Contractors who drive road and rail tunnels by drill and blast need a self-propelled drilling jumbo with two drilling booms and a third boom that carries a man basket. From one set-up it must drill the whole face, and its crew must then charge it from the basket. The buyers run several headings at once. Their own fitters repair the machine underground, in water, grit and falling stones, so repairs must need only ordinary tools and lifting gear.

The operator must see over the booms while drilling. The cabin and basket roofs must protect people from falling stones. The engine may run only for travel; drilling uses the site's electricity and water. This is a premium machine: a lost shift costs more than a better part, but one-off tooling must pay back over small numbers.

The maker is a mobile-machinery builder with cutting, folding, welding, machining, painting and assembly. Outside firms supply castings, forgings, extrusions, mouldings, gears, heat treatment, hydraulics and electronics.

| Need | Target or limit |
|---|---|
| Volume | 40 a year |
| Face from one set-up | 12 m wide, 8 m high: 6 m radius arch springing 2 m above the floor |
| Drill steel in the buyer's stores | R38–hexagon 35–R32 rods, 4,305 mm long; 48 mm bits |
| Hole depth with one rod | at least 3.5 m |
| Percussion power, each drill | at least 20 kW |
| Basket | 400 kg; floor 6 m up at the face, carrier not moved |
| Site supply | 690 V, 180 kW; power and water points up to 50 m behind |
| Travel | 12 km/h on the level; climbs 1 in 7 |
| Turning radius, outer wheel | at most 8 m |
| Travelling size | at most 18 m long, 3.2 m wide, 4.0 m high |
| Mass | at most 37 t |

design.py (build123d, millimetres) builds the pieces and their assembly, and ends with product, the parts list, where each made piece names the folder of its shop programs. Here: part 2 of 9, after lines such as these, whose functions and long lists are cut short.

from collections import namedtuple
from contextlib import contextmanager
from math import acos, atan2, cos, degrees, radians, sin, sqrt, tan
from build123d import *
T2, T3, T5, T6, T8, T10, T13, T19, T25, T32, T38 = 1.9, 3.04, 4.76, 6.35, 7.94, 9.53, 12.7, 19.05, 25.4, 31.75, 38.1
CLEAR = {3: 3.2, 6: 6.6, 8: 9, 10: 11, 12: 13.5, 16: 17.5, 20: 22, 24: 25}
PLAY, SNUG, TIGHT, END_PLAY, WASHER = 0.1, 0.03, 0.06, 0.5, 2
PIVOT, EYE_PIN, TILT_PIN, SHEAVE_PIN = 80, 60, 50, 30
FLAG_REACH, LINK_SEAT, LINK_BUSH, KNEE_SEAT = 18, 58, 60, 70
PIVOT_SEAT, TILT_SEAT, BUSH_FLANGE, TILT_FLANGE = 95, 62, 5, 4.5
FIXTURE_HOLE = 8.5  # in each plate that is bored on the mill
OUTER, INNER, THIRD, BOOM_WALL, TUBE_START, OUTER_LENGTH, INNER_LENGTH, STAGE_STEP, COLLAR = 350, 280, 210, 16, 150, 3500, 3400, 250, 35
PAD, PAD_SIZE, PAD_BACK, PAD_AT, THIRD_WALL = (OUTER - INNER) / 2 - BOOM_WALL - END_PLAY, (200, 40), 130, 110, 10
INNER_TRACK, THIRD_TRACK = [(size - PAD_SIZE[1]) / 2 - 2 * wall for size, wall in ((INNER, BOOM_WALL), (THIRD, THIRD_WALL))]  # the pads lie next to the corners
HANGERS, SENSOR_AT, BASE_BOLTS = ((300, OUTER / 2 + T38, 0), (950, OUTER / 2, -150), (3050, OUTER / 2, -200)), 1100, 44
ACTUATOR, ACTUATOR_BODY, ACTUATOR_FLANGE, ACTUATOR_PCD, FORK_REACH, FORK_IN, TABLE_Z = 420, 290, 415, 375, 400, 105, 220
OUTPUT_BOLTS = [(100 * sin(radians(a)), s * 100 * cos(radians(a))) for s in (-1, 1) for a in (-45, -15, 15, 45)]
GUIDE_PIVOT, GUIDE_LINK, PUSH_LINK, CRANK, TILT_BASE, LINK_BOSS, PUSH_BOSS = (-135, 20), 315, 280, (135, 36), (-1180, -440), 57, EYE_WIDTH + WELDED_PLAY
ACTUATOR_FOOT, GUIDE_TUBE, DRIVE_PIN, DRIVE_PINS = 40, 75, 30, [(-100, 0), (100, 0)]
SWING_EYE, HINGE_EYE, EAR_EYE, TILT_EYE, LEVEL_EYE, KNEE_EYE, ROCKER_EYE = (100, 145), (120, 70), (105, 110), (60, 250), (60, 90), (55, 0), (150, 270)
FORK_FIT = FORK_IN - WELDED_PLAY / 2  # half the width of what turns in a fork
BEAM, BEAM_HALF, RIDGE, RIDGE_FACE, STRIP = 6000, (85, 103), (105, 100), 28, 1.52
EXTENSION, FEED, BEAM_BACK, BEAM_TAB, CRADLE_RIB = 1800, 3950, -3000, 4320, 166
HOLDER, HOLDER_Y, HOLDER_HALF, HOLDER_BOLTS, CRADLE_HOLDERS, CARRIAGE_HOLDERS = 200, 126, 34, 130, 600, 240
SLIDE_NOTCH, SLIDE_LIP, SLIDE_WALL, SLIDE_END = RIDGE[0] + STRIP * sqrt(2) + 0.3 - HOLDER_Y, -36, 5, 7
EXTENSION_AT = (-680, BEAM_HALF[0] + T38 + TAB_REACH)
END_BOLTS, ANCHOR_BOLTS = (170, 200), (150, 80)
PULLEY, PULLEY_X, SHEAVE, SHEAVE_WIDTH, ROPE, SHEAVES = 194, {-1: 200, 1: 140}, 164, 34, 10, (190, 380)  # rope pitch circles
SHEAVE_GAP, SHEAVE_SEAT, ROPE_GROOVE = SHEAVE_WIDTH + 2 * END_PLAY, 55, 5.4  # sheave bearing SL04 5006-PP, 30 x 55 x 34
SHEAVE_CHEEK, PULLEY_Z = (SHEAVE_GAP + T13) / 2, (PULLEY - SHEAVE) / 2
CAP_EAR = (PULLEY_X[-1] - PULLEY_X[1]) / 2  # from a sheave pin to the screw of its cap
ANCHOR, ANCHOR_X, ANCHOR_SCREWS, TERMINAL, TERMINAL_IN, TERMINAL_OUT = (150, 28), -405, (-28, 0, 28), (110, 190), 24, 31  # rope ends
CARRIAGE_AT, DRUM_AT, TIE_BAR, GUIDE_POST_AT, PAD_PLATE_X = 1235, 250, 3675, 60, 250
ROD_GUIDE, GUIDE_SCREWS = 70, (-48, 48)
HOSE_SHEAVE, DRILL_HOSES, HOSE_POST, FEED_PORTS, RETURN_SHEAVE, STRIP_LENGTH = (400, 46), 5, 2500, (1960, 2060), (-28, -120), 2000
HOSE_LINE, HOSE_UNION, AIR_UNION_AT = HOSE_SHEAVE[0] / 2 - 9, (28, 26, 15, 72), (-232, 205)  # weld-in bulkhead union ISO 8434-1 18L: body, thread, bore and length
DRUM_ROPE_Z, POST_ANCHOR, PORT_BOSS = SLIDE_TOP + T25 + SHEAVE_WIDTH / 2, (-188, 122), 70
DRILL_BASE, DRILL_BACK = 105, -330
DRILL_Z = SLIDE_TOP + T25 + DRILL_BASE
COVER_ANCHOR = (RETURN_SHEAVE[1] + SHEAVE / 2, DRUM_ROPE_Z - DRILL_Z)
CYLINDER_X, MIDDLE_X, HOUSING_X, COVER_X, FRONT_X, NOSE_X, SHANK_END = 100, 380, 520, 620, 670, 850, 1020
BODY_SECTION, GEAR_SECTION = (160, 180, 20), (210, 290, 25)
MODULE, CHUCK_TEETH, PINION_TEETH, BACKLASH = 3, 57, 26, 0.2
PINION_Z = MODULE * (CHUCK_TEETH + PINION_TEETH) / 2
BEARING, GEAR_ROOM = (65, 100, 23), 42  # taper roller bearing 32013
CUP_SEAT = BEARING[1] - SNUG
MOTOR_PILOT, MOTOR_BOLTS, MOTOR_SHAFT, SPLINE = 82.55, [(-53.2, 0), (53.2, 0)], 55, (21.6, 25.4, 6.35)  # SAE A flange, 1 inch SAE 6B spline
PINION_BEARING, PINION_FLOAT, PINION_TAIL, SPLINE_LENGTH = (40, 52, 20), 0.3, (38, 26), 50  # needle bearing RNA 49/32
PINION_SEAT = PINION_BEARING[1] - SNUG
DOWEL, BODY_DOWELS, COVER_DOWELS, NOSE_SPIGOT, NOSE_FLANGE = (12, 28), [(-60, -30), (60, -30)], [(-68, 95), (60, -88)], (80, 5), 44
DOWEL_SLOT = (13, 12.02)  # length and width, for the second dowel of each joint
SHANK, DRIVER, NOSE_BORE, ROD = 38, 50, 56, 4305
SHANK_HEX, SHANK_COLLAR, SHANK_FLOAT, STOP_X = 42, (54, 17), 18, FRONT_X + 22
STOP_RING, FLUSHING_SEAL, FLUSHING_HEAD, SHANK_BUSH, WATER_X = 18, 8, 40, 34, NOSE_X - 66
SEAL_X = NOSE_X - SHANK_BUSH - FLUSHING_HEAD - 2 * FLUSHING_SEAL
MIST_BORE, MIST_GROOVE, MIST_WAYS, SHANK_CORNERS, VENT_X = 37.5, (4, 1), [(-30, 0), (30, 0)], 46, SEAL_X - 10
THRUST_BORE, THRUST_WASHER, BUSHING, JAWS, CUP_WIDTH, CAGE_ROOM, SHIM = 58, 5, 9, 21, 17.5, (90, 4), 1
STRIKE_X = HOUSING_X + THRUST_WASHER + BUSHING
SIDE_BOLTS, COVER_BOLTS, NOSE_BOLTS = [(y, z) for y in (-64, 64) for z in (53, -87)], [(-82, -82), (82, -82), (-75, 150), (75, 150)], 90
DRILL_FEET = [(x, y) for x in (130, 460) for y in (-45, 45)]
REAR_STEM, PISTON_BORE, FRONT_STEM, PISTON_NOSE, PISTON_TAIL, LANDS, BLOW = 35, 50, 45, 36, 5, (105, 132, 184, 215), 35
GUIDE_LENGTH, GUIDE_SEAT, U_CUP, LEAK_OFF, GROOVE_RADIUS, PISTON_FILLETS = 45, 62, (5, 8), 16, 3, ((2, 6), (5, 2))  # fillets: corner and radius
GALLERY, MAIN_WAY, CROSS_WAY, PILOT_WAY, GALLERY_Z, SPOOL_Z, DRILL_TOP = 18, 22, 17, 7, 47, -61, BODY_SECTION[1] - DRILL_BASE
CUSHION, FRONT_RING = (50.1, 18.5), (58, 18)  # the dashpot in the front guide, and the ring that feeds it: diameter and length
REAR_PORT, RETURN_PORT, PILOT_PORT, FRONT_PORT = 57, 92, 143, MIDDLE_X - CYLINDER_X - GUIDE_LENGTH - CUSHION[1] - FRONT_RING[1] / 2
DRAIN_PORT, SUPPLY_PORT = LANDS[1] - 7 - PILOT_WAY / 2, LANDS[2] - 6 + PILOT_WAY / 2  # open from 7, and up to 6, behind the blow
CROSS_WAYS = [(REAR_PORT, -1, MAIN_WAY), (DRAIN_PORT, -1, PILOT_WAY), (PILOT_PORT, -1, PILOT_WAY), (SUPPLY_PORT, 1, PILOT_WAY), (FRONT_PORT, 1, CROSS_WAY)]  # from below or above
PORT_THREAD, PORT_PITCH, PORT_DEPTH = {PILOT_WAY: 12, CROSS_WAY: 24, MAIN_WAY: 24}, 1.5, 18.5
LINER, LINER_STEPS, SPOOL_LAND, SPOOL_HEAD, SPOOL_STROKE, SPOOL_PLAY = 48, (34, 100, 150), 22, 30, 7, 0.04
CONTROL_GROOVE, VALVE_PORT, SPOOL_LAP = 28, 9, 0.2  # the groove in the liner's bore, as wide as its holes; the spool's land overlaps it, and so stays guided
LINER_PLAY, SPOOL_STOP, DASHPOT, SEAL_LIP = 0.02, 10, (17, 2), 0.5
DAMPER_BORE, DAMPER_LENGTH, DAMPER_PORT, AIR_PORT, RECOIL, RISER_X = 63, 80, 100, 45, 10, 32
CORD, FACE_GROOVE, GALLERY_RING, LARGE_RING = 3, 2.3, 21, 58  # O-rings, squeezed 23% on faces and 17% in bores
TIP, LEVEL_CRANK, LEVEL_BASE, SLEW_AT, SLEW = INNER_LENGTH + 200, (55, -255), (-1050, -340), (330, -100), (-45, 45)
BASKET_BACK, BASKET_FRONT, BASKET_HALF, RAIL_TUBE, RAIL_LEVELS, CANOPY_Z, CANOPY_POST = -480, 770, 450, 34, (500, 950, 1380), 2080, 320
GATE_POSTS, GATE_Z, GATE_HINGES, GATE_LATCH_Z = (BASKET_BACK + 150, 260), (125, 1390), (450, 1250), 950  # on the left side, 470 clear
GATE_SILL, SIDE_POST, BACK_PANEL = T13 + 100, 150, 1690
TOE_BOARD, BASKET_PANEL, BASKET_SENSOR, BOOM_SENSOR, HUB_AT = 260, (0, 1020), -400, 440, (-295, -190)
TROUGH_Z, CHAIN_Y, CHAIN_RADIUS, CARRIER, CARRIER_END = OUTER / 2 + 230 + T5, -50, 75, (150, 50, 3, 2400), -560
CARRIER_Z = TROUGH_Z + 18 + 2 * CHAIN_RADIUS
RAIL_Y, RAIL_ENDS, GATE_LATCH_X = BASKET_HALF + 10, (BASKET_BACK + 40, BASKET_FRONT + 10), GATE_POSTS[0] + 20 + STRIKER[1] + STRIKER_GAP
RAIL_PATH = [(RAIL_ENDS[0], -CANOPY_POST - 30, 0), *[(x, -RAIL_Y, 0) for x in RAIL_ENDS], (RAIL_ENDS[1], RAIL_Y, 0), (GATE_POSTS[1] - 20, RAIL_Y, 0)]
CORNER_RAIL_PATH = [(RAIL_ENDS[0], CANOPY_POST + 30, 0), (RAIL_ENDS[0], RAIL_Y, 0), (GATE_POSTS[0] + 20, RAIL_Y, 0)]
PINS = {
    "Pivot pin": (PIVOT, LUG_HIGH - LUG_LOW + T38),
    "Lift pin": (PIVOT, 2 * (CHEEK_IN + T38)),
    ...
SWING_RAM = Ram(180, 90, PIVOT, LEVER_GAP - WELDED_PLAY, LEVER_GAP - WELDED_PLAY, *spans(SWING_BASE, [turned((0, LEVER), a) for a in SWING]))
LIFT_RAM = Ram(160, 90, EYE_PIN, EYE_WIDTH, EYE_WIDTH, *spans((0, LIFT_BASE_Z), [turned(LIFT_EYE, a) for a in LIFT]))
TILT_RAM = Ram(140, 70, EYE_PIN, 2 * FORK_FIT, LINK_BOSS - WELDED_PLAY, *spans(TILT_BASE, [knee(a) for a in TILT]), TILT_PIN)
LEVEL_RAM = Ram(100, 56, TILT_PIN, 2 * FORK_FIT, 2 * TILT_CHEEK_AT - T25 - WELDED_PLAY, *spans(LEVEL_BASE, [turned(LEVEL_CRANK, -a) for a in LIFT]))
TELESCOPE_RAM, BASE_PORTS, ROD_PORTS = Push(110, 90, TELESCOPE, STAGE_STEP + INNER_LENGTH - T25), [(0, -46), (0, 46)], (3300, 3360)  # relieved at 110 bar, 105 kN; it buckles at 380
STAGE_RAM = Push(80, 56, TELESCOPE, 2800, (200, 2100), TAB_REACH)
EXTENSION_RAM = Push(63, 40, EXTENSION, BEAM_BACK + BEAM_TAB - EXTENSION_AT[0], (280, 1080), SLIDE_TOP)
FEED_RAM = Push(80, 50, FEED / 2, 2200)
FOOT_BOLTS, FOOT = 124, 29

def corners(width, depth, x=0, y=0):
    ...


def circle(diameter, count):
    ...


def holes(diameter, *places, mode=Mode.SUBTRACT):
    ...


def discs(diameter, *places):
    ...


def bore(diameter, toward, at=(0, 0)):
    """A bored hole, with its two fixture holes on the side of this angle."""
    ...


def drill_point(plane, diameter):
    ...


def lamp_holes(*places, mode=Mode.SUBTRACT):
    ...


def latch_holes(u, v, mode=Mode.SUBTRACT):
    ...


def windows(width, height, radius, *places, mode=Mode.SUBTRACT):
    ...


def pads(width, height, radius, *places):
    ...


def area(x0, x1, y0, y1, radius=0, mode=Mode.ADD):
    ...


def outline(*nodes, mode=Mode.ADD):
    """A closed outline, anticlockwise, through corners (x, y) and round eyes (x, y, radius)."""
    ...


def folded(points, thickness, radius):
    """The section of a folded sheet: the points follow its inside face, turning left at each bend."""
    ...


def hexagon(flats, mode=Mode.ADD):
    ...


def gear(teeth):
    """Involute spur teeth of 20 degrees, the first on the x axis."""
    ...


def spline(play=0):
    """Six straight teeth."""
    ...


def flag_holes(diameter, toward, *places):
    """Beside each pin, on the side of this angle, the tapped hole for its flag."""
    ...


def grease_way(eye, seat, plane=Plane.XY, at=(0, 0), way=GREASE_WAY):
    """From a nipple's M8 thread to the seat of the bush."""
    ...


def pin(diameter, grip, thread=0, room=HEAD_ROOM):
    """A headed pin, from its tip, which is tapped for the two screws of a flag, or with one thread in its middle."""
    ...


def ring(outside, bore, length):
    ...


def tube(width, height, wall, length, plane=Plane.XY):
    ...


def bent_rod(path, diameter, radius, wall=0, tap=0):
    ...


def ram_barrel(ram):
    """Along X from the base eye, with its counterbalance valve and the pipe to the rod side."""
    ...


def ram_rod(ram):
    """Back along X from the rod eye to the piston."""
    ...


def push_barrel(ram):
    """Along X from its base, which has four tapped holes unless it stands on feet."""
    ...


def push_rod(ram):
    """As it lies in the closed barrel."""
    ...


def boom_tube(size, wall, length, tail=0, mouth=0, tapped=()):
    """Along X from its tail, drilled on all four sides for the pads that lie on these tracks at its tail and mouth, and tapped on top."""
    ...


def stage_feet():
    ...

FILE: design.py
def make_fork_cheek():
    back = T38 - FORK_REACH
    with BuildPart() as p:
        with BuildSketch(Plane.XZ):
            outline((0, 0, 70), (back, 90), (back, -135), (back - 50, -135), (*TILT_BASE, 60), (back + 40, -320), (-150, -130), (-135, -70))
            holes(120, (-280, 128))  # room for the tilting table
            holes(TILT_PIN, (0, 0), GUIDE_PIVOT, TILT_BASE)
            flag_holes(TILT_PIN, 180, (0, 0), GUIDE_PIVOT)
            flag_holes(TILT_PIN, 0, TILT_BASE)
            holes(CLEAR[8], HUB_AT)
        extrude(amount=T25 / 2, both=True)
    return p.part


def make_tilt_cheek():
    with BuildPart() as p:
        with BuildSketch(Plane.XZ):
            outline((0, 0, TILT_EYE[0]), (*CRANK, 48), (120, TABLE_Z), (-105, TABLE_Z), (-105, TABLE_Z - 30), (-60, TABLE_Z - 70))
            bore(TILT_SEAT, 90)
            holes(TILT_PIN, CRANK)
            flag_holes(TILT_PIN, 90, CRANK)
        extrude(amount=T25 / 2, both=True)
        grease_way(TILT_EYE, TILT_SEAT, Plane.XZ)
    return p.part


def make_actuator_table():
    """Carries a slew drive. On the end of a boom, the telescope's rod screws into its middle, and the holes, which are
    tapped after welding, lie 23 from the tube: room for a fillet of 14."""
    with BuildPart() as p:
        with BuildSketch():
            discs(ACTUATOR_FLANGE + 10)
            holes(20, *circle(ACTUATOR_PCD, 8))
            holes(20)
        extrude(amount=T25)
    return p.part


def make_guide_link():
    with BuildPart() as p:
        with BuildSketch(Plane.XZ):
            area(0, GUIDE_LINK, -38, 38)
            discs(116, (0, 0))
            discs(2 * KNEE_EYE[0], (GUIDE_LINK, 0))
            fillet([v for v in vertices() if abs(v.Y) > 1], 30)
            holes(FIXTURE_HOLE, (110, 0), (220, 0))
            holes(GUIDE_TUBE)
            holes(KNEE_SEAT, (GUIDE_LINK, 0))
        extrude(amount=T19 / 2, both=True)
        grease_way(KNEE_EYE, KNEE_SEAT, Plane.XZ, (GUIDE_LINK, 0))
    return p.part


def make_push_link():
    with BuildPart() as p:
        with BuildSketch(Plane.XZ):
            outline((0, 0, 52), (PUSH_LINK, 0, 46))
            holes(EYE_PIN)
            flag_holes(EYE_PIN, 0)
            holes(LINK_SEAT, (PUSH_LINK, 0))
        extrude(amount=T25 / 2, both=True)
    return p.part


def link_tube(length):
    """A nipple in its middle greases the bush at each end."""
    with BuildPart() as p:
        add(ring(GUIDE_TUBE, LINK_SEAT, length))
        grease_way((GUIDE_TUBE / 2, 0), LINK_SEAT, Plane.XY.offset(length / 2))
    return p.part


def make_guide_tube():
    return link_tube(2 * FORK_FIT)


def make_push_boss():
    return link_tube(PUSH_BOSS)


# Cradle and feed
def holder_bolts(*middles):
    return [place for x in middles for place in corners(HOLDER_BOLTS, 2 * HOLDER_Y, x)]


def extension_feet():
    return [(EXTENSION_AT[0] + x, EXTENSION_AT[1] + s * FOOT_BOLTS / 2) for x in EXTENSION_RAM.feet for s in (-1, 1)]


def all_round(quarter):
    half = quarter + [(-y, z) for y, z in quarter[::-1]]
    return half + [(-y, -z) for y, z in half]


def ridge(lip):
    """The arrow head of a guide ridge, from under it round to over it."""
    (y, z), face, lip = RIDGE, RIDGE_FACE / sqrt(2), lip / sqrt(2)
    return [(y - face - lip, z - face + lip), (y - face, z - face), (y, z), (y - face, z + face), (y - face - lip, z + face - lip)]


def beam_section():
    """Outline with four ridges, and the hollow with the two tracks of the sheave block."""
    y, z = BEAM_HALF
    head = [Vector(*point) for point in ridge(11)]
    blunt = [tuple(b + (other - b).normalized() * STRIP)[:2] for a, b, c in zip(head, head[1:], head[2:]) for other in (a, c)]
    return all_round([(y, 62), (74, 76), (74, 86), ridge(11)[0], *blunt, ridge(11)[-1], (72, z)]), all_round([(75, 28), (66, 32), (66, 58), (60, 72), (60, 91), (56, z - 8)])


def vee(wall):
    """The groove round a ridge, outside a lining this thick."""
    apex = SLIDE_NOTCH + wall * sqrt(2)
    return [(SLIDE_LIP, apex - SLIDE_LIP), (apex, 0), (SLIDE_LIP, SLIDE_LIP - apex)]


def holder_section():
    """Its jaws reach 17 over the ridge, and its bolts pass through solid metal."""
    return [(SLIDE_LIP, -HOLDER_HALF), (26, -HOLDER_HALF), (26, HOLDER_HALF), (SLIDE_LIP, HOLDER_HALF), *vee(SLIDE_WALL)]


def make_pulley_cheek():
    """It has a hole for the pulley of each end. Its notch lets a spanner reach the nuts of the rope's end."""
    with BuildPart() as p:
        with BuildSketch(Plane.XZ):
            outline((T19, -90), (PAD_PLATE_X, -50), (PAD_PLATE_X, 135), (T19, 135), (T19, 100), (85, 100), (85, -35), (T19, -50))
            holes(SHEAVE_PIN, *[(x, PULLEY_Z) for x in PULLEY_X.values()])
            holes(8, (PULLEY_X[1] + CAP_EAR, PULLEY_Z))
        extrude(amount=T13 / 2, both=True)
    return p.part


def sheave(outside, width, groove, depth, bore):
    with BuildPart() as p:
        with BuildSketch(Plane.XZ):
            area(bore / 2, outside / 2, -width / 2, width / 2)
            area(outside / 2 - depth, outside, -groove / 2, groove / 2, mode=Mode.SUBTRACT)
        revolve(axis=Axis.Z)
    return p.part


def rope_sheave(pitch):
    with BuildPart() as p:
        with BuildSketch(Plane.XZ):
            area((SHEAVE_SEAT - SNUG) / 2, (pitch + ROPE) / 2, END_PLAY - SHEAVE_WIDTH / 2, SHEAVE_WIDTH / 2 - END_PLAY)
            with Locations(((pitch + 3 * ROPE) / 2, 0)):
                SlotOverall(4 * ROPE, 2 * ROPE_GROOVE, mode=Mode.SUBTRACT)
        revolve(axis=Axis.Z)
    return p.part


def make_cradle_deck():
    with BuildPart() as p:
        with BuildSketch():
            outline((-700, -175), (700, -175), (700, 175), (470, 285), (-470, 285), (-700, 175))
            holes(CLEAR[20], *OUTPUT_BOLTS)
            holes(DRIVE_PIN, *DRIVE_PINS)
            holes(12, *holder_bolts(-CRADLE_HOLDERS, CRADLE_HOLDERS))
            holes(16, *extension_feet())
        extrude(amount=T25)
    return p.part


def make_cradle_rib():
    with BuildPart() as p:
        with BuildSketch(Plane.XZ):
            outline((-690, 0), (-690, -35), (-180, -190), (180, -190), (690, -35), (690, 0))
            holes(80, (-240, -85), (240, -85))
        extrude(amount=T13 / 2, both=True)
    return p.part


def make_slide_holder():
    with BuildPart() as p:
        with BuildSketch(Plane.YZ):
            outline(*holder_section())
        extrude(amount=HOLDER / 2 - SLIDE_END - PLAY, both=True)
        with BuildSketch():
            discs(CLEAR[12], (-HOLDER_BOLTS / 2, 0), (HOLDER_BOLTS / 2, 0))
        extrude(amount=HOLDER_HALF, both=True, mode=Mode.SUBTRACT)
    return p.part


def make_slide_piece():
    """Lines the holder's groove; its end flanges hook over the holder's ends."""
    with BuildPart() as p:
        with BuildSketch(Plane.YZ):
            outline(*vee(SLIDE_WALL)[::-1])
        extrude(amount=(HOLDER - SLIDE_END) / 2, both=True)
        with BuildSketch(Plane.XZ.offset(-SLIDE_LIP)):
            pads(SLIDE_END, 60, 0, *[(s * (HOLDER - SLIDE_END) / 2, 0) for s in (-1, 1)])
        extrude(amount=-32, taper=0.6)
        with BuildSketch(Plane.YZ):
            outline(*vee(0)[::-1])
        extrude(amount=HOLDER, both=True, mode=Mode.SUBTRACT)
    return p.part


def make_feed_beam():
    outside, hollow = beam_section()
    with BuildPart() as p:
        with BuildSketch(Plane.YZ):
            outline(*outside)
            outline(*hollow, mode=Mode.SUBTRACT)
        extrude(amount=BEAM)
        with BuildSketch(Plane.YZ, Plane.YZ.offset(BEAM)):
            discs(12, *corners(*END_BOLTS))
        extrude(amount=32, both=True, mode=Mode.SUBTRACT)
        with BuildSketch(Plane.XZ):
            discs(12, *corners(*ANCHOR_BOLTS, BEAM_TAB + T38 / 2))
        extrude(amount=-BEAM_HALF[0], mode=Mode.SUBTRACT)
        with BuildSketch(Plane.XZ):
            discs(12, *corners(*ANCHOR_BOLTS, HOSE_POST))
            discs(50, *[(x, 0) for x in FEED_PORTS])
        extrude(amount=BEAM_HALF[0], mode=Mode.SUBTRACT)
    return p.part


def make_wear_strip():
    """Slid over a ridge from the beam's end; its lips keep it on."""
    with BuildPart() as p:
        with BuildSketch(Plane.YZ):
            folded(ridge(9), STRIP, STRIP)
        extrude(amount=STRIP_LENGTH)
    return p.part


def make_beam_anchor():
    with BuildPart() as p:
        with BuildSketch(Plane.XZ):
            pads(200, 106, 10)
            holes(CLEAR[12], *corners(*ANCHOR_BOLTS))
        extrude(amount=-T38)
    return p.part


def make_feed_rear_plate():
    with BuildPart() as p:
        with BuildSketch(Plane.YZ):
            pads(230, 270, 20, (0, 10))
            holes(CLEAR[12], *corners(*END_BOLTS), *corners(BASE_BOLTS, BASE_BOLTS))
            holes(22, (0, -SHEAVE / 2), (0, PULLEY - SHEAVE / 2))
            holes(CLEAR[16], (0, SHEAVE / 2))
        extrude(amount=-T19)
    return p.part


def make_feed_front_plate():
    with BuildPart() as p:
        with BuildSketch(Plane.YZ):
            outline((-95, -105, 20), (95, -105, 20), (115, 140), (0, DRILL_Z, 80), (-115, 140))
            holes(CLEAR[12], *corners(*END_BOLTS))
            holes(22, (0, -SHEAVE / 2), (0, PULLEY - SHEAVE / 2))
            holes(CLEAR[16], (0, SHEAVE / 2))
            bore(ROD_GUIDE, -90, (0, DRILL_Z))
            holes(8, *[(y, DRILL_Z) for y in GUIDE_SCREWS])
        extrude(amount=T19)
    return p.part


def make_pad_plate():
    with BuildPart() as p:
        with BuildSketch(Plane.YZ):
            pads(150, 220, 50, (0, 45))
            holes(CLEAR[12], (-52, 90), (52, 90))
        extrude(amount=T13)
    return p.part


def make_end_pulley():
    return rope_sheave(PULLEY)


def make_rope_sheave():
    return rope_sheave(SHEAVE)


def make_sheave_outer_ring():
    with BuildPart() as p:
        with BuildSketch(Plane.XZ):
            area(21 + PLAY, SHEAVE_SEAT / 2, 0, SHEAVE_WIDTH)
            area(0, 24.5, 4, SHEAVE_WIDTH - 4, mode=Mode.SUBTRACT)
        revolve(axis=Axis.Z)
    return p.part


def make_sheave_inner_ring():
    with BuildPart() as p:
        add(ring(42, SHEAVE_PIN, SHEAVE_WIDTH))
        with Locations((0, 0, 4 + PLAY)):
            add(ring(49 - PLAY, SHEAVE_PIN, SHEAVE_WIDTH - 8 - 2 * PLAY))
    return p.part


def make_hose_sheave():
    return sheave(HOSE_SHEAVE[0], HOSE_SHEAVE[1] - PLAY, 40, 25, TILT_PIN + 2 * PLAY)


def make_drum_axle():
    return pin(*PINS["Drum axle"], 16, END_PLAY)


def make_block_nose():
    with BuildPart() as p:
        with BuildSketch(Plane.XZ):
            area(0, 70, -45, 45)
        extrude(amount=SHEAVE_GAP / 2, both=True)
        with BuildSketch(Plane.YZ):
            discs(20)
        extrude(amount=28, mode=Mode.SUBTRACT)
    return p.part


def make_block_cheek():
    with BuildPart() as p:
        with BuildSketch(Plane.XZ):
            outline((10, -55), (SHEAVES[1], 0, 55), (10, 55))
            holes(SHEAVE_PIN, *[(x, 0) for x in SHEAVES])
            holes(8, (SHEAVES[0] - CAP_EAR, 0), (SHEAVES[1] + CAP_EAR, 0))
            holes(18, (sum(SHEAVES) / 2, 0))
        extrude(amount=T13 / 2, both=True)
    return p.part


def make_block_shoe():
    """Runs in a track inside the beam."""
    with BuildPart() as p:
        with BuildSketch():
            discs(55)
        extrude(amount=-44.4)
        with BuildSketch():
            discs(18 + SNUG + TIGHT)
        extrude(amount=12)
    return p.part


def make_drill_carriage():
    with BuildPart() as p:
        with BuildSketch():
            pads(2 * CARRIAGE_HOLDERS + HOLDER, 304, 15)
            area(ANCHOR_X - ANCHOR[0] / 2, 0, -70, 70, 15)
            windows(130, 40, 19, (DRILL_BACK + CYLINDER_X + (REAR_PORT + PILOT_PORT) / 2, 0))
            holes(12, *holder_bolts(-CARRIAGE_HOLDERS, CARRIAGE_HOLDERS))
            holes(CLEAR[16], *[(x + DRILL_BACK, y) for x, y in DRILL_FEET])
            holes(CLEAR[12], *[(ANCHOR_X + x, 0) for x in ANCHOR_SCREWS])
        extrude(amount=T25)
    return p.part


def make_rope_anchor():
    """Under the carriage; the pull rope and the return rope are screwed into its ends, each with a lock nut."""
    length, size = ANCHOR
    with BuildPart() as p:
        with BuildSketch(Plane.YZ):
            pads(size, size, 0)
        extrude(amount=length / 2, both=True)
        with BuildSketch(*[Plane.YZ.offset(s * length / 2) for s in (-1, 1)]):
            discs(16)
        extrude(amount=TERMINAL_IN + 7, both=True, mode=Mode.SUBTRACT)
        with BuildSketch():
            discs(12, *[(x, 0) for x in ANCHOR_SCREWS])
        extrude(amount=size, both=True, mode=Mode.SUBTRACT)
    return p.part


def make_trolley_plate():
    with BuildPart() as p:
        with BuildSketch():
            pads(HOLDER, 304, 15)
            holes(12, *holder_bolts(0))
            holes(CLEAR[16])
            holes(12, RETURN_SHEAVE)
        extrude(amount=T25)
    return p.part


def make_tie_bar():
    """Ties the middle rod guide to the hose drum, under the drill's carriage."""
    with BuildPart() as p:
        with BuildSketch(Plane.XZ):
            area(0, TIE_BAR, -26, 0)
            area(HOLDER / 2, TIE_BAR - HOLDER / 2, -3, 10, mode=Mode.SUBTRACT)
        extrude(amount=T13 / 2, both=True)
    return p.part


def make_sheave_sleeve():
    return ring(SHEAVE_PIN - PLAY, CLEAR[12], SHEAVE_WIDTH + END_PLAY)


def make_rope_keeper():
    """Its legs stand 3 off the rim of the level sheave, where the rope runs on and off"""
    half = (SHEAVE + ROPE) / 2 + 3
    with BuildPart() as p:
        with BuildSketch(Plane.YZ):
            folded([(half, -30), (half, 0), (-half, 0), (-half, -30)], T5, T5)
        extrude(amount=25, both=True)
        with BuildSketch():
            discs(CLEAR[12])
        extrude(amount=T5, mode=Mode.SUBTRACT)
    return p.part


def make_hose_post():
    """The drill's hoses end on bulkhead unions in it, so that they draw the drum forward against its rope."""
    inside = -BEAM_HALF[0] - T38
    with BuildPart() as p:
        with BuildSketch(Plane.YZ):
            outline((-260, -40, 15), (inside, -50), (inside, 50), (-158, 55), (-158, 405), (-260, 390, 15))
            holes(HOSE_UNION[0], *union_places())
            area(-190, -155, -36, 36, 16, Mode.SUBTRACT)
            holes(CLEAR[16], POST_ANCHOR)
        extrude(amount=T13 / 2, both=True)
    return p.part


def make_guide_post():
    with BuildPart() as p:
        with BuildSketch(Plane.YZ):
            outline((-95, -DRILL_BASE), (95, -DRILL_BASE), (0, 0, 62))
            holes(ROD_GUIDE)
            holes(8, *[(y, 0) for y in GUIDE_SCREWS])
        extrude(amount=T19)
    return p.part


def make_rod_guide():
    with BuildPart() as p:
        with BuildSketch(Plane.XZ):
            area(21, (ROD_GUIDE - PLAY) / 2, 0, 35)
            area(21, 58, -BUSH_FLANGE, 0)
        revolve(axis=Axis.Z)
        with BuildSketch():
            discs(CLEAR[8], *[(y, 0) for y in GUIDE_SCREWS])
        extrude(amount=-BUSH_FLANGE, mode=Mode.SUBTRACT)
    return p.part


# Rock drill
def drill_section(section):
    pads(*section, (0, section[1] / 2 - DRILL_BASE))


def oil_port(at, way, diameter, depth):
    """A drilling from a face of the drill, with a fine thread at its mouth."""
    with Locations(Plane(at, z_dir=way)):
        for size, length in ((diameter, depth), (PORT_THREAD[diameter], PORT_DEPTH)):
            Cylinder(size / 2, length, align=(Align.CENTER, Align.CENTER, Align.MIN), mode=Mode.SUBTRACT)


def dowel_holes(places, *faces):
    """Reamed in one set-up with the bores of each end face."""
    with BuildSketch(*[Plane.YZ.offset(x) for x in faces]) as sketch:
        discs(DOWEL[0], *places)
    extrude(sketch.sketch, amount=DOWEL[1] / 2 + 1, both=True, mode=Mode.SUBTRACT)


def dowel_seats(places, face):
    """For the dowels that stand in the next part: a reamed hole locates the joint, and a slot that points at it clocks it."""
    dowel_holes(places[:1], face)
    with BuildSketch(Plane.YZ.offset(face)) as sketch:
        with Locations(places[1]):
            SlotOverall(*DOWEL_SLOT, rotation=heading(Vector(*places[1]) - Vector(*places[0])))
    extrude(sketch.sketch, amount=DOWEL[1] / 2 + 1, both=True, mode=Mode.SUBTRACT)


def piston_guide(seat, stem):
    """Pressed in. Ahead of the U-cup at its outer end a groove drains to the return, so that the seal bears a few bar only."""
    with BuildPart() as p:
        add(ring(seat + TIGHT, stem, GUIDE_LENGTH))
        with BuildSketch(Plane.XY.offset(GUIDE_LENGTH)):
            discs(stem + 2 * U_CUP[0])
        extrude(amount=-U_CUP[1], mode=Mode.SUBTRACT)
        with BuildSketch(Plane.XZ):
            pads(3, 8, 0, *[(d / 2, GUIDE_LENGTH - LEAK_OFF) for d in (stem, seat + TIGHT)])
        revolve(axis=Axis.Z, mode=Mode.SUBTRACT)
        with BuildSketch(Plane.XZ):
            discs(5, (0, GUIDE_LENGTH - LEAK_OFF))
        extrude(amount=seat, mode=Mode.SUBTRACT)
    return p.part


def o_ring(bore):
    with BuildPart() as p:
        Torus((bore + CORD) / 2, CORD / 2)
    return p.part


def screw_plug(size, length):
    with BuildPart() as p:
        with BuildSketch(Plane.XZ):
            outline((0, -length), (size / 2, -length), (size / 2, 0), (size / 2 + 2.5, 0), (size / 2 + 2.5, 3), (0, 3))
        revolve(axis=Axis.Z)
    return p.part


def make_back_head():
    """The inlet leads to the spool, and by a riser to the gallery and the accumulator. The room behind the piston is vented."""
    recess = PISTON_TAIL + BLOW - 1
    with BuildPart() as p:
        with BuildSketch(Plane.YZ):
            drill_section(BODY_SECTION)
            holes(CLEAR[16], *SIDE_BOLTS)
        extrude(amount=CYLINDER_X)
        oil_port((0, 0, SPOOL_Z), X, MAIN_WAY, CYLINDER_X)
        oil_port((RISER_X, 0, DRILL_TOP), -Z, CROSS_WAY, DRILL_TOP - SPOOL_Z)
        with BuildSketch(Plane.YZ.offset(CYLINDER_X)):
            discs(GALLERY, (0, GALLERY_Z))
        extrude(amount=RISER_X - CYLINDER_X - 11, mode=Mode.SUBTRACT)
        drill_point(Plane((RISER_X - 11, 0, GALLERY_Z), z_dir=-X), GALLERY)
        with BuildSketch(Plane.YZ.offset(CYLINDER_X)):
            discs(GALLERY_RING + 2 * CORD, (0, GALLERY_Z))
            discs(LARGE_RING + 2 * CORD, (0, SPOOL_Z))
        extrude(amount=-FACE_GROOVE, mode=Mode.SUBTRACT)
        with BuildSketch(Plane.YZ.offset(CYLINDER_X)):
            discs(REAR_STEM + 1)
        extrude(amount=-recess, mode=Mode.SUBTRACT)
        drill_point(Plane(X * (CYLINDER_X - recess), z_dir=-X), REAR_STEM + 1)
        with BuildSketch(Plane.XZ):
            discs(PILOT_WAY, (CYLINDER_X - BLOW + 1, 0))
        extrude(amount=BODY_SECTION[0], mode=Mode.SUBTRACT)
        dowel_seats(BODY_DOWELS, CYLINDER_X)
    return p.part


def make_drill_cylinder():
    """The pressure gallery lies over the piston and the valve under it; plugged cross ways join them."""
    length, side = MIDDLE_X - CYLINDER_X, BODY_SECTION[0] / 2
    with BuildPart() as p:
        with BuildSketch(Plane.YZ):
            drill_section(BODY_SECTION)
            holes(CLEAR[16], *SIDE_BOLTS)
            holes(PISTON_BORE)
            holes(GALLERY, (0, GALLERY_Z))
        extrude(amount=length)
        with BuildSketch(Plane.YZ.offset(length)):
            discs(GUIDE_SEAT)
        extrude(amount=-(GUIDE_LENGTH + CUSHION[1]), mode=Mode.SUBTRACT)
        with BuildSketch(Plane.YZ.offset(FRONT_PORT)):
            discs(FRONT_RING[0])
        extrude(amount=FRONT_RING[1] / 2, both=True, mode=Mode.SUBTRACT)
        with BuildSketch(Plane.YZ):
            discs(LINER, (0, SPOOL_Z))
        extrude(amount=LINER_STEPS[2] + SPOOL_STOP, mode=Mode.SUBTRACT)
        drill_point(Plane((LINER_STEPS[2] + SPOOL_STOP, 0, SPOOL_Z), z_dir=X), LINER - 0.5)
        for x, level, diameter in CROSS_WAYS:
            face = DRILL_TOP if level > 0 else DRILL_BASE
            oil_port((x, 0, level * face), Z * -level, diameter, face)
        for s in (-1, 1):
            oil_port((RETURN_PORT, s * side, SPOOL_Z), Y * -s, CROSS_WAY, side)
        with BuildSketch(Plane.XY.offset(-DRILL_BASE)):
            discs(16, *[(x - CYLINDER_X, y) for x, y in DRILL_FEET[:2]])
        extrude(amount=30, mode=Mode.SUBTRACT)
        for x in (LEAK_OFF, length - LEAK_OFF):
            oil_port((x, side, 0), -Y, PILOT_WAY, side)
        dowel_holes(BODY_DOWELS, 0)
        dowel_seats(BODY_DOWELS, length)
    return p.part

def make_intermediate_part():
    """The gallery ends on the damper's step. Oil mist enters behind the damper, passes the thrust washer, driver, bearings
    and gears, and leaves by the vents of the front head."""
    length, side = HOUSING_X - MIDDLE_X, BODY_SECTION[0] / 2
    with BuildPart() as p:
        with BuildSketch(Plane.YZ):
            drill_section(BODY_SECTION)
            holes(CLEAR[16], *SIDE_BOLTS)
            holes(FRONT_STEM + 1)
        extrude(amount=length)
        with BuildSketch(Plane.YZ.offset(length)):
            discs(PISTON_BORE)
        extrude(amount=-(DAMPER_LENGTH + RECOIL), mode=Mode.SUBTRACT)
        drill_point(Plane(X * (length - DAMPER_LENGTH - RECOIL), z_dir=-X), PISTON_BORE - 0.5)
        with BuildSketch(Plane.YZ.offset(length)):
            discs(DAMPER_BORE)
        extrude(amount=-GUIDE_LENGTH, mode=Mode.SUBTRACT)
        with BuildSketch(Plane.YZ):
            discs(11, (0, GALLERY_Z))
        extrude(amount=DAMPER_PORT + 6, mode=Mode.SUBTRACT)
        with BuildSketch(Plane.YZ):
            discs(GALLERY_RING + 2 * CORD, (0, GALLERY_Z))
        extrude(amount=FACE_GROOVE, mode=Mode.SUBTRACT)
        oil_port((DAMPER_PORT, 0, DRILL_TOP), -Z, PILOT_WAY, DRILL_TOP)
        oil_port((AIR_PORT, side, 0), -Y, PILOT_WAY, side)
        with BuildSketch(Plane.XZ):
            discs(PILOT_WAY, (DAMPER_PORT, 0))
        extrude(amount=side, mode=Mode.SUBTRACT)
        with BuildSketch(Plane.XZ.offset(side)):
            discs(24, (DAMPER_PORT, 0))
        extrude(amount=-PORT_DEPTH, mode=Mode.SUBTRACT)
        with BuildSketch(Plane.XY.offset(-DRILL_BASE)):
            discs(16, *[(x - MIDDLE_X, y) for x, y in DRILL_FEET[2:]])
        extrude(amount=30, mode=Mode.SUBTRACT)
        dowel_holes(BODY_DOWELS, 0)
        dowel_seats(BODY_DOWELS, length)
    return p.part


def make_gear_housing():
    """Two channels beside the rotation bushing lead the oil mist from the thrust washer to the bearings."""
    length = COVER_X - HOUSING_X
    with BuildPart() as p:
        with BuildSketch(Plane.YZ):
            drill_section(GEAR_SECTION)
            holes(THRUST_BORE)
            holes(PINION_TAIL[0] + 4, (0, PINION_Z))
            holes(PILOT_WAY, *MIST_WAYS)
            holes(FIXTURE_HOLE, *corners(186, 165, 0, 27.5))
        extrude(amount=length)
        with BuildSketch(Plane.YZ.offset(length)):
            discs(184)
            discs(92, (0, PINION_Z))
        extrude(amount=-GEAR_ROOM, mode=Mode.SUBTRACT)
        with BuildSketch(Plane.YZ.offset(length)):
            discs(CUP_SEAT)
        extrude(amount=-(GEAR_ROOM + BEARING[2]), mode=Mode.SUBTRACT)
        with BuildSketch(Plane.YZ.offset(length)):
            discs(16, *COVER_BOLTS)
        extrude(amount=-30, mode=Mode.SUBTRACT)
        with BuildSketch(Plane.YZ):
            discs(16, *SIDE_BOLTS)
            discs(12, *[(y, PINION_Z) for y, _ in MOTOR_BOLTS])
        extrude(amount=33, mode=Mode.SUBTRACT)
        with BuildSketch(Plane.YZ):
            discs(MOTOR_PILOT, (0, PINION_Z))
        extrude(amount=7, mode=Mode.SUBTRACT)
        with BuildSketch(Plane.YZ.offset(length)):
            discs(CAGE_ROOM[0])
        extrude(amount=-(GEAR_ROOM + BEARING[2] + CAGE_ROOM[1]), mode=Mode.SUBTRACT)
        with BuildSketch(Plane.YZ.offset(length)):
            discs(PINION_SEAT, (0, PINION_Z))
        extrude(amount=-(GEAR_ROOM + PINION_BEARING[2]), mode=Mode.SUBTRACT)
        dowel_holes(BODY_DOWELS, 0)
        dowel_holes(COVER_DOWELS, length)
    return p.part


def make_gear_cover():
    with BuildPart() as p:
        with BuildSketch(Plane.YZ):
            drill_section(GEAR_SECTION)
            holes(THRUST_BORE)
            holes(CLEAR[16], *COVER_BOLTS)
            holes(FIXTURE_HOLE, (-85, 90), (85, 90))
        extrude(amount=FRONT_X - COVER_X)
        with BuildSketch(Plane.YZ):
            discs(CUP_SEAT)
        extrude(amount=BEARING[2] + SHIM, mode=Mode.SUBTRACT)
        with BuildSketch(Plane.YZ.offset(FRONT_X - COVER_X)):
            discs(16, *corners(NOSE_BOLTS, NOSE_BOLTS))
        extrude(amount=-33, mode=Mode.SUBTRACT)
        with BuildSketch(Plane.YZ.offset(FRONT_X - COVER_X)):
            discs(NOSE_SPIGOT[0])
        extrude(amount=-(NOSE_SPIGOT[1] + END_PLAY), mode=Mode.SUBTRACT)
        with BuildSketch(Plane.YZ):
            discs(CAGE_ROOM[0])
        extrude(amount=BEARING[2] + SHIM + CAGE_ROOM[1], mode=Mode.SUBTRACT)
        with BuildSketch(Plane.YZ.offset(FRONT_X - COVER_X)):
            discs(16, COVER_ANCHOR)
        extrude(amount=-(TERMINAL_IN + 7), mode=Mode.SUBTRACT)
        with BuildSketch(Plane.YZ):
            discs(PINION_SEAT, (0, PINION_Z))
        extrude(amount=PINION_BEARING[2], mode=Mode.SUBTRACT)
        dowel_seats(COVER_DOWELS, 0)
    return p.part


def make_front_head():
    """Its spigot centres it in the cover. The vents behind the seals let out the oil mist, and any water that passes them;
    the port at its nose takes a branch of the mist to the shank bush."""
    length, seals, stop = NOSE_X - FRONT_X, SEAL_X - FRONT_X, STOP_X + STOP_RING - FRONT_X
    inside, spigot, back = NOSE_BORE / 2, (NOSE_SPIGOT[0] - SNUG) / 2, -NOSE_SPIGOT[1]
    with BuildPart() as p:
        with BuildSketch(Plane.XZ):
            outline((inside, back), (spigot - 1, back), (spigot, back + 1), (spigot, 0), (78, 0), (78, NOSE_FLANGE), (46, NOSE_FLANGE), (46, length - 6), (40, length),
                    (inside, length), (inside, seals), (21, seals), (21, stop), (inside, stop))
        revolve(axis=Axis.Z)
        with BuildSketch():
            discs(CLEAR[16], *corners(NOSE_BOLTS, NOSE_BOLTS))
        extrude(amount=NOSE_FLANGE, mode=Mode.SUBTRACT)
        with BuildSketch(Plane.XZ):
            discs(14, (0, WATER_X - FRONT_X))
            discs(10, (0, length - SHANK_BUSH / 2))
        extrude(amount=-50, mode=Mode.SUBTRACT)
        with BuildSketch(Plane.YZ):
            discs(PILOT_WAY, (0, VENT_X - FRONT_X))
        extrude(amount=50, both=True, mode=Mode.SUBTRACT)
    return p.part


def piston_outline():
    """Radius and distance, without the groove between the lands."""
    rear, land, front, nose = ((d - PLAY) / 2 for d in (REAR_STEM, PISTON_BORE, FRONT_STEM, PISTON_NOSE))
    neck, end = MIDDLE_X - CYLINDER_X + BLOW + 2, STRIKE_X - CYLINDER_X
    return [(rear - 1, -PISTON_TAIL), (rear, 1 - PISTON_TAIL), (rear, LANDS[0]), (land, LANDS[0]), (land, LANDS[3]), (front, LANDS[3]),
            (front, neck), (nose, neck + 5), (nose, end - 1), (nose - 1, end)]


def make_impact_piston():
    """Every inside corner at its lands has a radius, against the stress wave of the blow."""
    points, land = piston_outline(), (PISTON_BORE - PLAY) / 2
    with BuildPart() as p:
        with BuildSketch(Plane.XZ):
            outline((0, points[0][1]), *points, (0, points[-1][1]))
            for corner, radius in PISTON_FILLETS:
                fillet(vertices().sort_by_distance(Vector(*points[corner]))[0], radius)
            area(land - GROOVE_RADIUS, PISTON_BORE, *LANDS[1:3], GROOVE_RADIUS, Mode.SUBTRACT)
        revolve(axis=Axis.Z)
    return p.part


def make_rear_piston_guide():
    return piston_guide(PISTON_BORE, REAR_STEM)


def make_front_piston_guide():
    """Its inner end is the dashpot for idle blows: the piston's front land enters it 1.5 past the blow, and the trapped oil stops
    the piston short of a shank that lies on its stop ring."""
    with BuildPart() as p:
        add(piston_guide(GUIDE_SEAT, FRONT_STEM))
        with BuildSketch():
            discs(GUIDE_SEAT + TIGHT)
            holes(CUSHION[0])
        extrude(amount=-CUSHION[1])
    return p.part


def make_damper_piston():
    """Oil on its step presses the shank to the rock with 27 kN, and gives under the recoil."""
    inside, step = MIST_BORE / 2, DAMPER_LENGTH - 30
    with BuildPart() as p:
        with BuildSketch(Plane.XZ):
            area(inside, (PISTON_BORE - PLAY) / 2, 0, step)
            area(inside, (DAMPER_BORE - PLAY) / 2, step, DAMPER_LENGTH)
            area(FRONT_STEM / 2, 40, 13, 17, mode=Mode.SUBTRACT)
            area(LARGE_RING / 2, 40, step + 13, step + 17, mode=Mode.SUBTRACT)
        revolve(axis=Axis.Z)
    return p.part


def make_valve_liner():
    """A slip fit, so that its honed bores keep their size and it pulls out. Its grooves lead to the piston's rear ring, the return and the pilot.
    The spool's land opens the groove in its bore all round, to the inlet or to the return."""
    start, shoulder, end = LINER_STEPS
    with BuildPart() as p:
        with BuildSketch(Plane.XZ):
            area(SPOOL_LAND / 2, (LINER - LINER_PLAY) / 2, start, end)
            area(0, SPOOL_HEAD / 2, shoulder, end, mode=Mode.SUBTRACT)
            area(0, CONTROL_GROOVE / 2, REAR_PORT - VALVE_PORT / 2, REAR_PORT + VALVE_PORT / 2, mode=Mode.SUBTRACT)
            area(18, LINER, REAR_PORT - 11, REAR_PORT + 11, mode=Mode.SUBTRACT)
            area(19, LINER, RETURN_PORT - 12, DRAIN_PORT + 4.5, mode=Mode.SUBTRACT)
            area(20, LINER, PILOT_PORT - 4, PILOT_PORT + 4, mode=Mode.SUBTRACT)
        revolve(axis=Axis.Z)
        for angle in (0, 60, 120):
            with BuildSketch(Plane.XZ.rotated((0, 0, angle))):
                discs(VALVE_PORT, (0, REAR_PORT), (0, RETURN_PORT))
                discs(5, (0, PILOT_PORT))
            extrude(amount=LINER, both=True, mode=Mode.SUBTRACT)
    return p.part


def make_valve_spool():
    """The inlet pushes its land forward; pilot oil on its larger head pushes it back. Its nose and its collar trap oil over the last 2 mm, as cushions."""
    land, head, nose = (SPOOL_LAND - SPOOL_PLAY) / 2, (SPOOL_HEAD - SPOOL_PLAY) / 2, (DASHPOT[0] - PLAY) / 2
    width = VALVE_PORT + SPOOL_LAP
    edge, shoulder, end = REAR_PORT - (width + SPOOL_STROKE) / 2, LINER_STEPS[1], PILOT_PORT - 4 - SPOOL_STROKE
    tip, collar = LINER_STEPS[2] + DASHPOT[1] - SPOOL_STROKE, (SPOOL_LAND - PLAY) / 2
    with BuildPart() as p:
        with BuildSketch(Plane.XZ):
            outline((0, edge - 0.3), (land - 0.3, edge - 0.3), (land, edge), (land, edge + width), (5.5, edge + width), (5.5, shoulder - DASHPOT[1]), (collar, shoulder - DASHPOT[1]),
                    (collar, shoulder), (head, shoulder), (head, end), (nose, end), (nose, tip - 0.5), (nose - 0.5, tip), (0, tip))
        revolve(axis=Axis.Z)
    return p.part


def make_spool_stop():
    """Seated on the cone of the liner's bore, with the dashpot for the spool's nose."""
    radius, cone = (LINER - LINER_PLAY) / 2, (LINER - 0.5) / 2
    with BuildPart() as p:
        with BuildSketch(Plane.XZ):
            outline((0, DASHPOT[1]), (DASHPOT[0] / 2, DASHPOT[1]), (DASHPOT[0] / 2, 0), (radius, 0), (radius, SPOOL_STOP), (cone, SPOOL_STOP), (cone - 10, SPOOL_STOP + 6), (0, SPOOL_STOP + 6))
        revolve(axis=Axis.Z)
    return p.part


def make_liner_spacer():
    """Through it the back head clamps the liner against the spool's stop."""
    return ring(LINER - 2 * PLAY, SPOOL_HEAD, LINER_STEPS[0] + FACE_GROOVE + SNUG)


def make_chuck():
    with BuildPart() as p:
        with BuildSketch():
            gear(CHUCK_TEETH)
        extrude(amount=(GEAR_ROOM - 6) / 2, both=True)
        with BuildSketch():
            discs(BEARING[0] + 10)
        extrude(amount=GEAR_ROOM / 2, both=True)
        with BuildSketch():
            discs(BEARING[0] + SNUG)
        extrude(amount=(GEAR_ROOM + 2 * BEARING[2] - 2) / 2, both=True)
        with BuildSketch():
            hexagon(DRIVER - TIGHT)
        extrude(amount=GEAR_ROOM + BEARING[2], both=True, mode=Mode.SUBTRACT)
    return p.part


def make_pinion():
    """Cut on its own shaft between two needle bearings, which take 3.9 kN each. The motor's spline floats in its tail and gives torque only."""
    journal, shoulder, tail = (PINION_BEARING[0] - SNUG) / 2, (GEAR_ROOM - PINION_FLOAT) / 2, PINION_TAIL[0] / 2
    end = GEAR_ROOM / 2 + PINION_BEARING[2] - END_PLAY
    back = -end - PINION_TAIL[1]
    with BuildPart() as p:
        with BuildSketch():
            gear(PINION_TEETH)
        extrude(amount=GEAR_ROOM / 2 - 2, both=True)
        with BuildSketch(Plane.XZ):
            outline((0, back), (tail, back), (tail, -end - 1), (journal, -end), (journal, -shoulder), (25, -shoulder), (25, shoulder), (journal, shoulder),
                    (journal, end - 1), (journal - 1, end), (0, end))
        revolve(axis=Axis.Z)
        with BuildSketch(Plane.XY.offset(end)):
            discs(28)
        extrude(amount=back + SPLINE_LENGTH - end, mode=Mode.SUBTRACT)
        with BuildSketch(Plane.XY.offset(back)):
            spline()
        extrude(amount=SPLINE_LENGTH, mode=Mode.SUBTRACT)
    return p.part


def make_driver():
    with BuildPart() as p:
        with BuildSketch():
            hexagon(DRIVER)
            hexagon(SHANK_HEX + PLAY, Mode.SUBTRACT)
        extrude(amount=(GEAR_ROOM + 2 * BEARING[2] - 2) / 2, both=True)
    return p.part


def make_thrust_washer():
    """Floats between the damper and the rotation bushing. The oil mist blows out through the grooves of both its faces."""
    with BuildPart() as p:
        add(ring(THRUST_BORE - 2 * PLAY, MIST_BORE, THRUST_WASHER))
        for level, first in ((0, 45), (THRUST_WASHER, 0)):
            with BuildSketch(Plane.XY.offset(level)):
                for angle in (first, first + 90):
                    Rectangle(THRUST_BORE, MIST_GROOVE[0], rotation=angle)
            extrude(amount=MIST_GROOVE[1], both=True, mode=Mode.SUBTRACT)
    return p.part


def make_rotation_bushing():
    """The shank's end bears on it, and turns it by its two jaws."""
    with BuildPart() as p:
        add(ring(THRUST_BORE - 2 * PLAY, PISTON_NOSE + 0.5, BUSHING + JAWS))
        with BuildSketch(Plane.XY.offset(BUSHING)):
            pads(THRUST_BORE, SHANK_HEX + 0.4, 0)
        extrude(amount=JAWS, mode=Mode.SUBTRACT)
    return p.part


def make_stop_ring():
    return ring(NOSE_BORE + TIGHT, SHANK + 2, STOP_RING)


def make_flushing_head():
    with BuildPart() as p:
        with BuildSketch(Plane.XZ):
            area(SHANK / 2 + 3, (NOSE_BORE - PLAY) / 2, 0, FLUSHING_HEAD)
            area(NOSE_BORE / 2 - 3.5, NOSE_BORE, 6, FLUSHING_HEAD - 6, mode=Mode.SUBTRACT)
        revolve(axis=Axis.Z)
        with BuildSketch(Plane.XZ):
            discs(14, (0, FLUSHING_HEAD / 2))
        extrude(amount=NOSE_BORE, both=True, mode=Mode.SUBTRACT)
    return p.part


def make_shank_bush():
    """Oil mist passes from its outer groove to the inner, and blows out along the shank."""
    with BuildPart() as p:
        add(ring(NOSE_BORE + TIGHT, SHANK + PLAY, SHANK_BUSH))
        with BuildSketch(Plane.XZ):
            pads(3, 6, 0, *[(d / 2, SHANK_BUSH / 2) for d in (SHANK + PLAY, NOSE_BORE + TIGHT)])
        revolve(axis=Axis.Z, mode=Mode.SUBTRACT)
        with BuildSketch(Plane.XZ):
            discs(4, (0, SHANK_BUSH / 2))
        extrude(amount=-NOSE_BORE, mode=Mode.SUBTRACT)
    return p.part


# Basket boom and basket
def make_basket_outer_tube():
    return boom_tube(OUTER, BOOM_WALL, OUTER_LENGTH, mouth=INNER_TRACK, tapped=[(16, stage_feet()), (8, [(BOOM_SENSOR, -40), (BOOM_SENSOR, 40)])])


def make_middle_tube():
    return boom_tube(INNER, BOOM_WALL, INNER_LENGTH, tail=INNER_TRACK, mouth=THIRD_TRACK)


def make_third_tube():
    """The hoses of the second stage pass through its top to the cylinder's rod."""
    with BuildPart() as p:
        add(boom_tube(THIRD, THIRD_WALL, INNER_LENGTH, tail=THIRD_TRACK))
        with BuildSketch():
            discs(48, *[(x, 0) for x in ROD_PORTS])
        extrude(amount=THIRD, mode=Mode.SUBTRACT)
    return p.part


def make_middle_end_plate():
    with BuildPart() as p:
        with BuildSketch(Plane.YZ):
            pads(INNER - 2 * BOOM_WALL, INNER - 2 * BOOM_WALL, 30)
            holes(CLEAR[12], *corners(BASE_BOLTS, BASE_BOLTS))
            holes(30, *BASE_PORTS)
        extrude(amount=T25)
    return p.part


def make_middle_collar():
    with BuildPart() as p:
        with BuildSketch(Plane.YZ):
            pads(INNER + 2 * COLLAR, INNER + 2 * COLLAR, 55)
            windows(INNER, INNER, 2 * BOOM_WALL - 2)
        extrude(amount=T38)
    return p.part


def make_hose_trough():
    with BuildPart() as p:
        with BuildSketch(Plane.YZ):
            folded([(-130, 70), (-130, 0), (130, 0), (130, 70)], T5, 8)
        extrude(amount=2950)
    return p.part


def make_carrier_arm():
    """Reaches back from the tip over the trough, and draws the energy chain's moving end."""
    return tube(*CARRIER, Plane.YZ)


def make_carrier_bracket():
    top = CARRIER_Z - CARRIER[1] / 2
    with BuildPart() as p:
        with BuildSketch(Plane.XZ):
            outline((-430, THIRD / 2), (-345, THIRD / 2), (-365, 270), (CARRIER_END, top), (CARRIER_END - 200, top), (CARRIER_END - 200, top - 30), (CARRIER_END - 30, top - 70), (-430, 290))
        extrude(amount=T19 / 2, both=True)
    return p.part


def make_trough_bridge():
    with BuildPart() as p:
        with BuildSketch(Plane.YZ):
            area(-135, 135, 0, 230)
            area(-90, 90, -50, 180, 30, Mode.SUBTRACT)
        extrude(amount=T13 / 2, both=True)
    return p.part


def make_tip_plate():
    with BuildPart() as p:
        with BuildSketch(Plane.YZ):
            pads(THIRD - 4, THIRD + 20, 10)
            holes(20)
        extrude(amount=T25)
    return p.part


def make_tip_cheek():
    with BuildPart() as p:
        with BuildSketch(Plane.XZ):
            outline((0, 0, 70), (-390, 80), (-390, -230), (*LEVEL_BASE, 60), (-300, -350), (-200, -70))
            holes(TILT_PIN, (0, 0), LEVEL_BASE)
            flag_holes(TILT_PIN, 180)
            flag_holes(TILT_PIN, 0, LEVEL_BASE)
            holes(CLEAR[8], HUB_AT)
        extrude(amount=T25 / 2, both=True)
    return p.part


def make_level_cheek():
    x, z = SLEW_AT
    with BuildPart() as p:
        with BuildSketch(Plane.XZ):
            outline((0, 0, LEVEL_EYE[0]), (*LEVEL_CRANK, 44), (x + 110, z - 50), (x + 110, z), (x - 200, z))
            bore(TILT_SEAT, -75)
            holes(TILT_PIN, LEVEL_CRANK)
            flag_holes(TILT_PIN, 90, LEVEL_CRANK)
        extrude(amount=T25 / 2, both=True)
        grease_way(LEVEL_EYE, TILT_SEAT, Plane.XZ)
    return p.part


def make_basket_floor():
    with BuildPart() as p:
        with BuildSketch():
            area(BASKET_BACK, BASKET_FRONT, -BASKET_HALF, BASKET_HALF, 20)
            holes(CLEAR[20], *OUTPUT_BOLTS)
            holes(DRIVE_PIN, *DRIVE_PINS)
            holes(8, (BASKET_SENSOR, -40), (BASKET_SENSOR, 40))
            windows(200, 25, 12, *corners(700, 500, 100))
        extrude(amount=T13)
    return p.part


def make_toe_board():
    with BuildPart() as p:
        with BuildSketch():
            folded([(BASKET_BACK + 20, -BASKET_HALF), (BASKET_FRONT, -BASKET_HALF), (BASKET_FRONT, BASKET_HALF), (BASKET_BACK + 20, BASKET_HALF)], T3, 5)
        extrude(amount=TOE_BOARD)
        with BuildSketch(Plane.XZ):
            area(GATE_POSTS[0] + 20, GATE_POSTS[1] - 20, GATE_SILL, 2 * TOE_BOARD, 20)
        extrude(amount=-2 * BASKET_HALF, mode=Mode.SUBTRACT)
    return p.part


def make_basket_post():
    return tube(40, 40, 3, RAIL_LEVELS[-1] + 10)


def make_basket_rail():
    return bent_rod(RAIL_PATH, RAIL_TUBE, 70, 3)


def make_corner_rail():
    return bent_rod(CORNER_RAIL_PATH, RAIL_TUBE, 70, 3)


def make_basket_gate():
    """Opens inward; its foot closes the gap in the toe board."""
    back, front, (low, high) = GATE_POSTS[0] + 45, GATE_POSTS[1] - 33, GATE_Z
    with BuildPart() as p:
        with BuildSketch(Plane.YZ.offset(T3 / 2)):
            area(back, front, low, high, 25)
            area(back + 60, front - 60, TOE_BOARD, GATE_LATCH_Z - 90, 25, Mode.SUBTRACT)
            area(back + 60, front - 60, GATE_LATCH_Z + 90, high - 70, 25, Mode.SUBTRACT)
            latch_holes(GATE_LATCH_X, GATE_LATCH_Z)
        extrude(amount=-T5)
    return p.part


def make_canopy_post():
    return tube(80, 60, 5, CANOPY_Z - T13 - 80)


def make_canopy_arm():
    return tube(60, 80, 5, 1000, Plane.YZ)


def make_canopy():
    with BuildPart() as p:
        with BuildSketch(Plane.YZ):
            folded([(720, -150), (640, 0), (-420, 0), (-500, -110)], T5, 8)
        extrude(amount=1100)
    return p.part


def make_canopy_fascia():
    with BuildPart() as p:
        with BuildSketch(Plane.YZ):
            outline((-415, -130), (635, -130), (635, 0), (-415, 0))
            windows(220, 60, 25, (450, -65))
        extrude(amount=-T6)
    return p.part


def make_basket_back():
    """Its foot is the toe board of the fourth side, and its head the cross bar between the canopy's posts."""
    with BuildPart() as p:
        with BuildSketch(Plane.YZ):
            area(-CANOPY_POST, CANOPY_POST, T13, BACK_PANEL + 190, 20)
            area(60 - CANOPY_POST, CANOPY_POST - 60, BACK_PANEL, BACK_PANEL + 70, 15, Mode.SUBTRACT)
            area(-BASKET_HALF, BASKET_HALF, T13, TOE_BOARD)
            area(60 - CANOPY_POST, CANOPY_POST - 60, TOE_BOARD, 430, 20, Mode.SUBTRACT)
            lamp_holes((0, 1250), BASKET_PANEL)
        extrude(amount=-T3)
    return p.part


# Bought units of the booms
def make_swing_barrel():
    return ram_barrel(SWING_RAM)


def make_swing_rod():
    return ram_rod(SWING_RAM)


def make_lift_barrel():
    return ram_barrel(LIFT_RAM)


def make_lift_rod():
    return ram_rod(LIFT_RAM)


def make_tilt_barrel():
    return ram_barrel(TILT_RAM)


def make_tilt_rod():
    return ram_rod(TILT_RAM)


def make_level_barrel():
    return ram_barrel(LEVEL_RAM)


def make_level_rod():
    return ram_rod(LEVEL_RAM)


def make_telescope_barrel():
    """Its two ports stand out through the boom's end plate. The basket's second stage has them plugged, and is fed through its rod."""
    with BuildPart() as p:
        add(push_barrel(TELESCOPE_RAM))
        with BuildSketch(Plane.YZ):
            discs(26, *BASE_PORTS)
        extrude(amount=-T25 - 25)
    return p.part


def make_telescope_rod():
    return push_rod(TELESCOPE_RAM)


def make_stage_barrel():
    return push_barrel(STAGE_RAM)


def make_stage_rod():
    return push_rod(STAGE_RAM)


def make_extension_barrel():
    return push_barrel(EXTENSION_RAM)


def make_extension_rod():
    return push_rod(EXTENSION_RAM)


def make_feed_barrel():
    """Its two ports stand out to the beam's wall, where a socket reaches them."""
    with BuildPart() as p:
        add(push_barrel(FEED_RAM))
        with BuildSketch(Plane.XZ.offset(PORT_BOSS)):
            discs(34, *[(x, 0) for x in FEED_PORTS])
        extrude(amount=FEED_RAM.bore / 2 + 1 - PORT_BOSS)
    return p.part


def make_feed_rod():
    return push_rod(FEED_RAM)
